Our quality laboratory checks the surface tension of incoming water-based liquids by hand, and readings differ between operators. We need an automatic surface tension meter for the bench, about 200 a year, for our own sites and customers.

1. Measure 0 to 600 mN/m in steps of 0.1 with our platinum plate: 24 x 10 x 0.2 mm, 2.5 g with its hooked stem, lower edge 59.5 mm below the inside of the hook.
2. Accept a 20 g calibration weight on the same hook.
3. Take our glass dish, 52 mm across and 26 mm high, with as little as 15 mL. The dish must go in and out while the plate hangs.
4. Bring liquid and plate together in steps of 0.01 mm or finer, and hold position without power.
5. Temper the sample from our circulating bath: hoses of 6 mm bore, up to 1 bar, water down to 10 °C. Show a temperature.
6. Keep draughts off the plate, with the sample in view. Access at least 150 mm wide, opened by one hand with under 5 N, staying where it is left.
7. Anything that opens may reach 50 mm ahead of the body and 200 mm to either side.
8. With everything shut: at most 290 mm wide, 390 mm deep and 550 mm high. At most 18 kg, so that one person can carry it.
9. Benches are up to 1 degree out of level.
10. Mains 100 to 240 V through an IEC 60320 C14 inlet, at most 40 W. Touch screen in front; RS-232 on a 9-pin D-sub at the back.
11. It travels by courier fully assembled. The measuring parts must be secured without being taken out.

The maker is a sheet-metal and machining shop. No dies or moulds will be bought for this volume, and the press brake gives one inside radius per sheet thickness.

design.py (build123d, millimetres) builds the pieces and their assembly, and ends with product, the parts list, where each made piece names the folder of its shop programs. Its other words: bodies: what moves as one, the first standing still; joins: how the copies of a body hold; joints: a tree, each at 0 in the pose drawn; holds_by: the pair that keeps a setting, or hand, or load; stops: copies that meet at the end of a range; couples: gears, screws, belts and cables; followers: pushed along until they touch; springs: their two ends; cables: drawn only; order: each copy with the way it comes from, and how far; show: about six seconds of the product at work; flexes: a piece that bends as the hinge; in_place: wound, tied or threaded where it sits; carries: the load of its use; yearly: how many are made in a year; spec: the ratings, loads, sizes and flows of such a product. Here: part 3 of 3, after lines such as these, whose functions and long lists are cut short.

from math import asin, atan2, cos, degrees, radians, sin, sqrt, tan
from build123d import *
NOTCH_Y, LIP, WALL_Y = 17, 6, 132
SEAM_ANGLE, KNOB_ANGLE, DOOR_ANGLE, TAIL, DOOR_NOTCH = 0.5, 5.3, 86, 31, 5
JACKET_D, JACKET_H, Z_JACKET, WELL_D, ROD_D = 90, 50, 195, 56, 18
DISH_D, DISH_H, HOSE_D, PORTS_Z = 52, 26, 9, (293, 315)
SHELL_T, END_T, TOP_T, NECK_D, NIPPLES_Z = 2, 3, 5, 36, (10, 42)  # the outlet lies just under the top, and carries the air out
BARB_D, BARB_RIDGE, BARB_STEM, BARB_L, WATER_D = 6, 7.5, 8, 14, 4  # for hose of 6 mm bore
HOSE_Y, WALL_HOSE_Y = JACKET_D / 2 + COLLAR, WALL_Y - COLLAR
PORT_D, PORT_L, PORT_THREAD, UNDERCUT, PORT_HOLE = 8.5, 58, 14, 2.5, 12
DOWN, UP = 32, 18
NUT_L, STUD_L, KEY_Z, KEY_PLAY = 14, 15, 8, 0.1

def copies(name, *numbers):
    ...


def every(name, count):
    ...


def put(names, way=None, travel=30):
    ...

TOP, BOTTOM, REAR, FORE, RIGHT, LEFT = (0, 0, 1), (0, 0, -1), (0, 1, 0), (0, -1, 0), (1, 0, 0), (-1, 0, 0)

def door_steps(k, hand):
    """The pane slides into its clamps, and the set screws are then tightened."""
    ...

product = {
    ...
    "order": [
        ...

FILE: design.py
        {"group": "cell", "steps": [
            put("Shelf-1"), put(every("Bridge pin", 2), TOP), put("Magnet pot-1", TOP), put("Pot washer-1", BOTTOM), put("Pot screw-1", BOTTOM),
            put("Magnet-1", TOP), put("Pole plate-1", TOP), put("Magnet sensor-1", TOP),
            put(copies("Standoff", 5, 6), TOP), put("Null sensor-1", TOP), put(every("Sensor screw", 2), TOP), put("Stop post-1", TOP),
            put(every("Solder terminal", 2), TOP),
            {"group": "lever", "steps": [
                put("Beam-1"), put("Coil former-1", BOTTOM), put("Former washer-1", TOP), put("Former screw-1", TOP), put("Coil-1", BOTTOM),
                put("Flexure-1", FORE, 50), put("Flexure clamp-2", FORE, 50), put(copies("Flexure screw", 3, 4), FORE),
                put("Trim stud-1", FORE), put("Trim lock nut-1", FORE, 40), put("Counterweight-1", FORE), put("Trim lock nut-2", FORE),
                put("Trim stud-2", TOP), put("Trim lock nut-3", TOP), put("Counterweight-2", TOP), put("Trim lock nut-4", TOP)]},
            put("@lever", TOP), put("Stop washer-1", TOP), put("Stop screw-1", TOP, 50),
            put("Pivot bridge-1", TOP, 50), put(every("Bridge screw", 2), BOTTOM),
            {"group": "lock", "steps": [put("Transport screw-1"), put("Transport nut-1", BOTTOM)]}, put("@lock", TOP),
            put("Flexure clamp-1", TOP), put(every("Flexure screw", 2), FORE), {"put": ["Hanger-1"], "in_place": "opened"}]},
        put("@cell", TOP, 200), put(copies("Post screw", 3, 4), TOP), {"put": every("Cable tie", 2), "in_place": "tied"},

        put("Cell hood-1", TOP, 100), put(every("Hood screw", 4), TOP),
        {"group": "jacket", "steps": [put("Jacket shell-1"), put(every("Nipple", 2), REAR), put("Jacket core-1", TOP, 60), put("Thermometer-1", BOTTOM, 40)]},
        {"put": ["@jacket"], "path": [[0, 0, STUD_L + 5], [0, -230, 0]]}, {"put": ["Jacket screw-1"], "path": [[0, 0, 50], [0, -230, 0]]},
        # the ferrules go on with their hoses, and are crimped in place
        *[{"put": copies("Hose ferrule", k, k + 1), "path": [[0, y, 0], [60, 0, 0], [0, -300, 0]]} for k, y in ((1, 20), (3, -20))],
        {"put": ["Dish-1"], "path": [[0, 0, 22], [0, -200, 0]]},
        {"put": ["Wilhelmy plate-1"], "path": [[0, 0, 2.5], [0.6, -1.4, 2.2], [2.5, -6, 0], [0, 0, 10], [0, -200, 0]]},
        *door_steps(1, 1), *door_steps(2, -1), *[put(f"Knob-{k}", Vector(FORE).rotate(Axis.Z, hand * KNOB_ANGLE)) for k, hand in ((1, 1), (2, -1))],
        {"group": "back", "steps": [put("Cover-1"), put(every("Port grommet", 2), REAR)]}, put("@back", REAR),
        put("Lid-1", TOP, 40), put(copies("Cover screw", 1, 5), TOP), put(copies("Cover screw", 2, 3, 4, 6, 7, 8), REAR)],
    "show": [{"move": {"motor": -360 * DOWN}, "seconds": 1.2},
             {"move": {"right door": 95, "left door": 95}, "seconds": 1}, {"move": {"right door": 0, "left door": 0}, "seconds": 1},
             {"move": {"motor": 360 * UP}, "seconds": 1.6}, {"move": {"motor": 360 * 13.5}, "seconds": 0.4},
             {"move": {"balance": 0.4}, "seconds": 0.3}, {"move": {"balance": 0}, "seconds": 0.3},
             {"move": {"motor": 0}, "seconds": 0.6}],
    "carries": [{"on": ["Jacket core-1"], "newtons": 5}],
    "spec": {"size": [258, 347, 497], "volts": 230, "watts": 25, "mates": [["Guide sleeve-1", "NEMA 17"]],
             "work": [{"drive": "motor", "by": "motor", "out": "lift", "travel": DOWN + UP, "newtons": 20, "rated": 50}],
             "loads": [{"in": "Jacket shell-1", "bar": 1}],
             "flows": [{"of": "water", "bar": 1, "bore": 3.5, "in": [0, JACKET_D / 2 - SHELL_T, Z_JACKET + NIPPLES_Z[0]],
                        "out": [0, JACKET_D / 2 - SHELL_T, Z_JACKET + NIPPLES_Z[1]]},
                       *[{"of": "water", "bar": 1, "bore": 3.5, "in": [0, WALL_Y + PORT_L + BARB_L - 1, z],
                          "out": [0, WALL_HOSE_Y - BARB_L + 1, z]} for z in PORTS_Z]]},
}
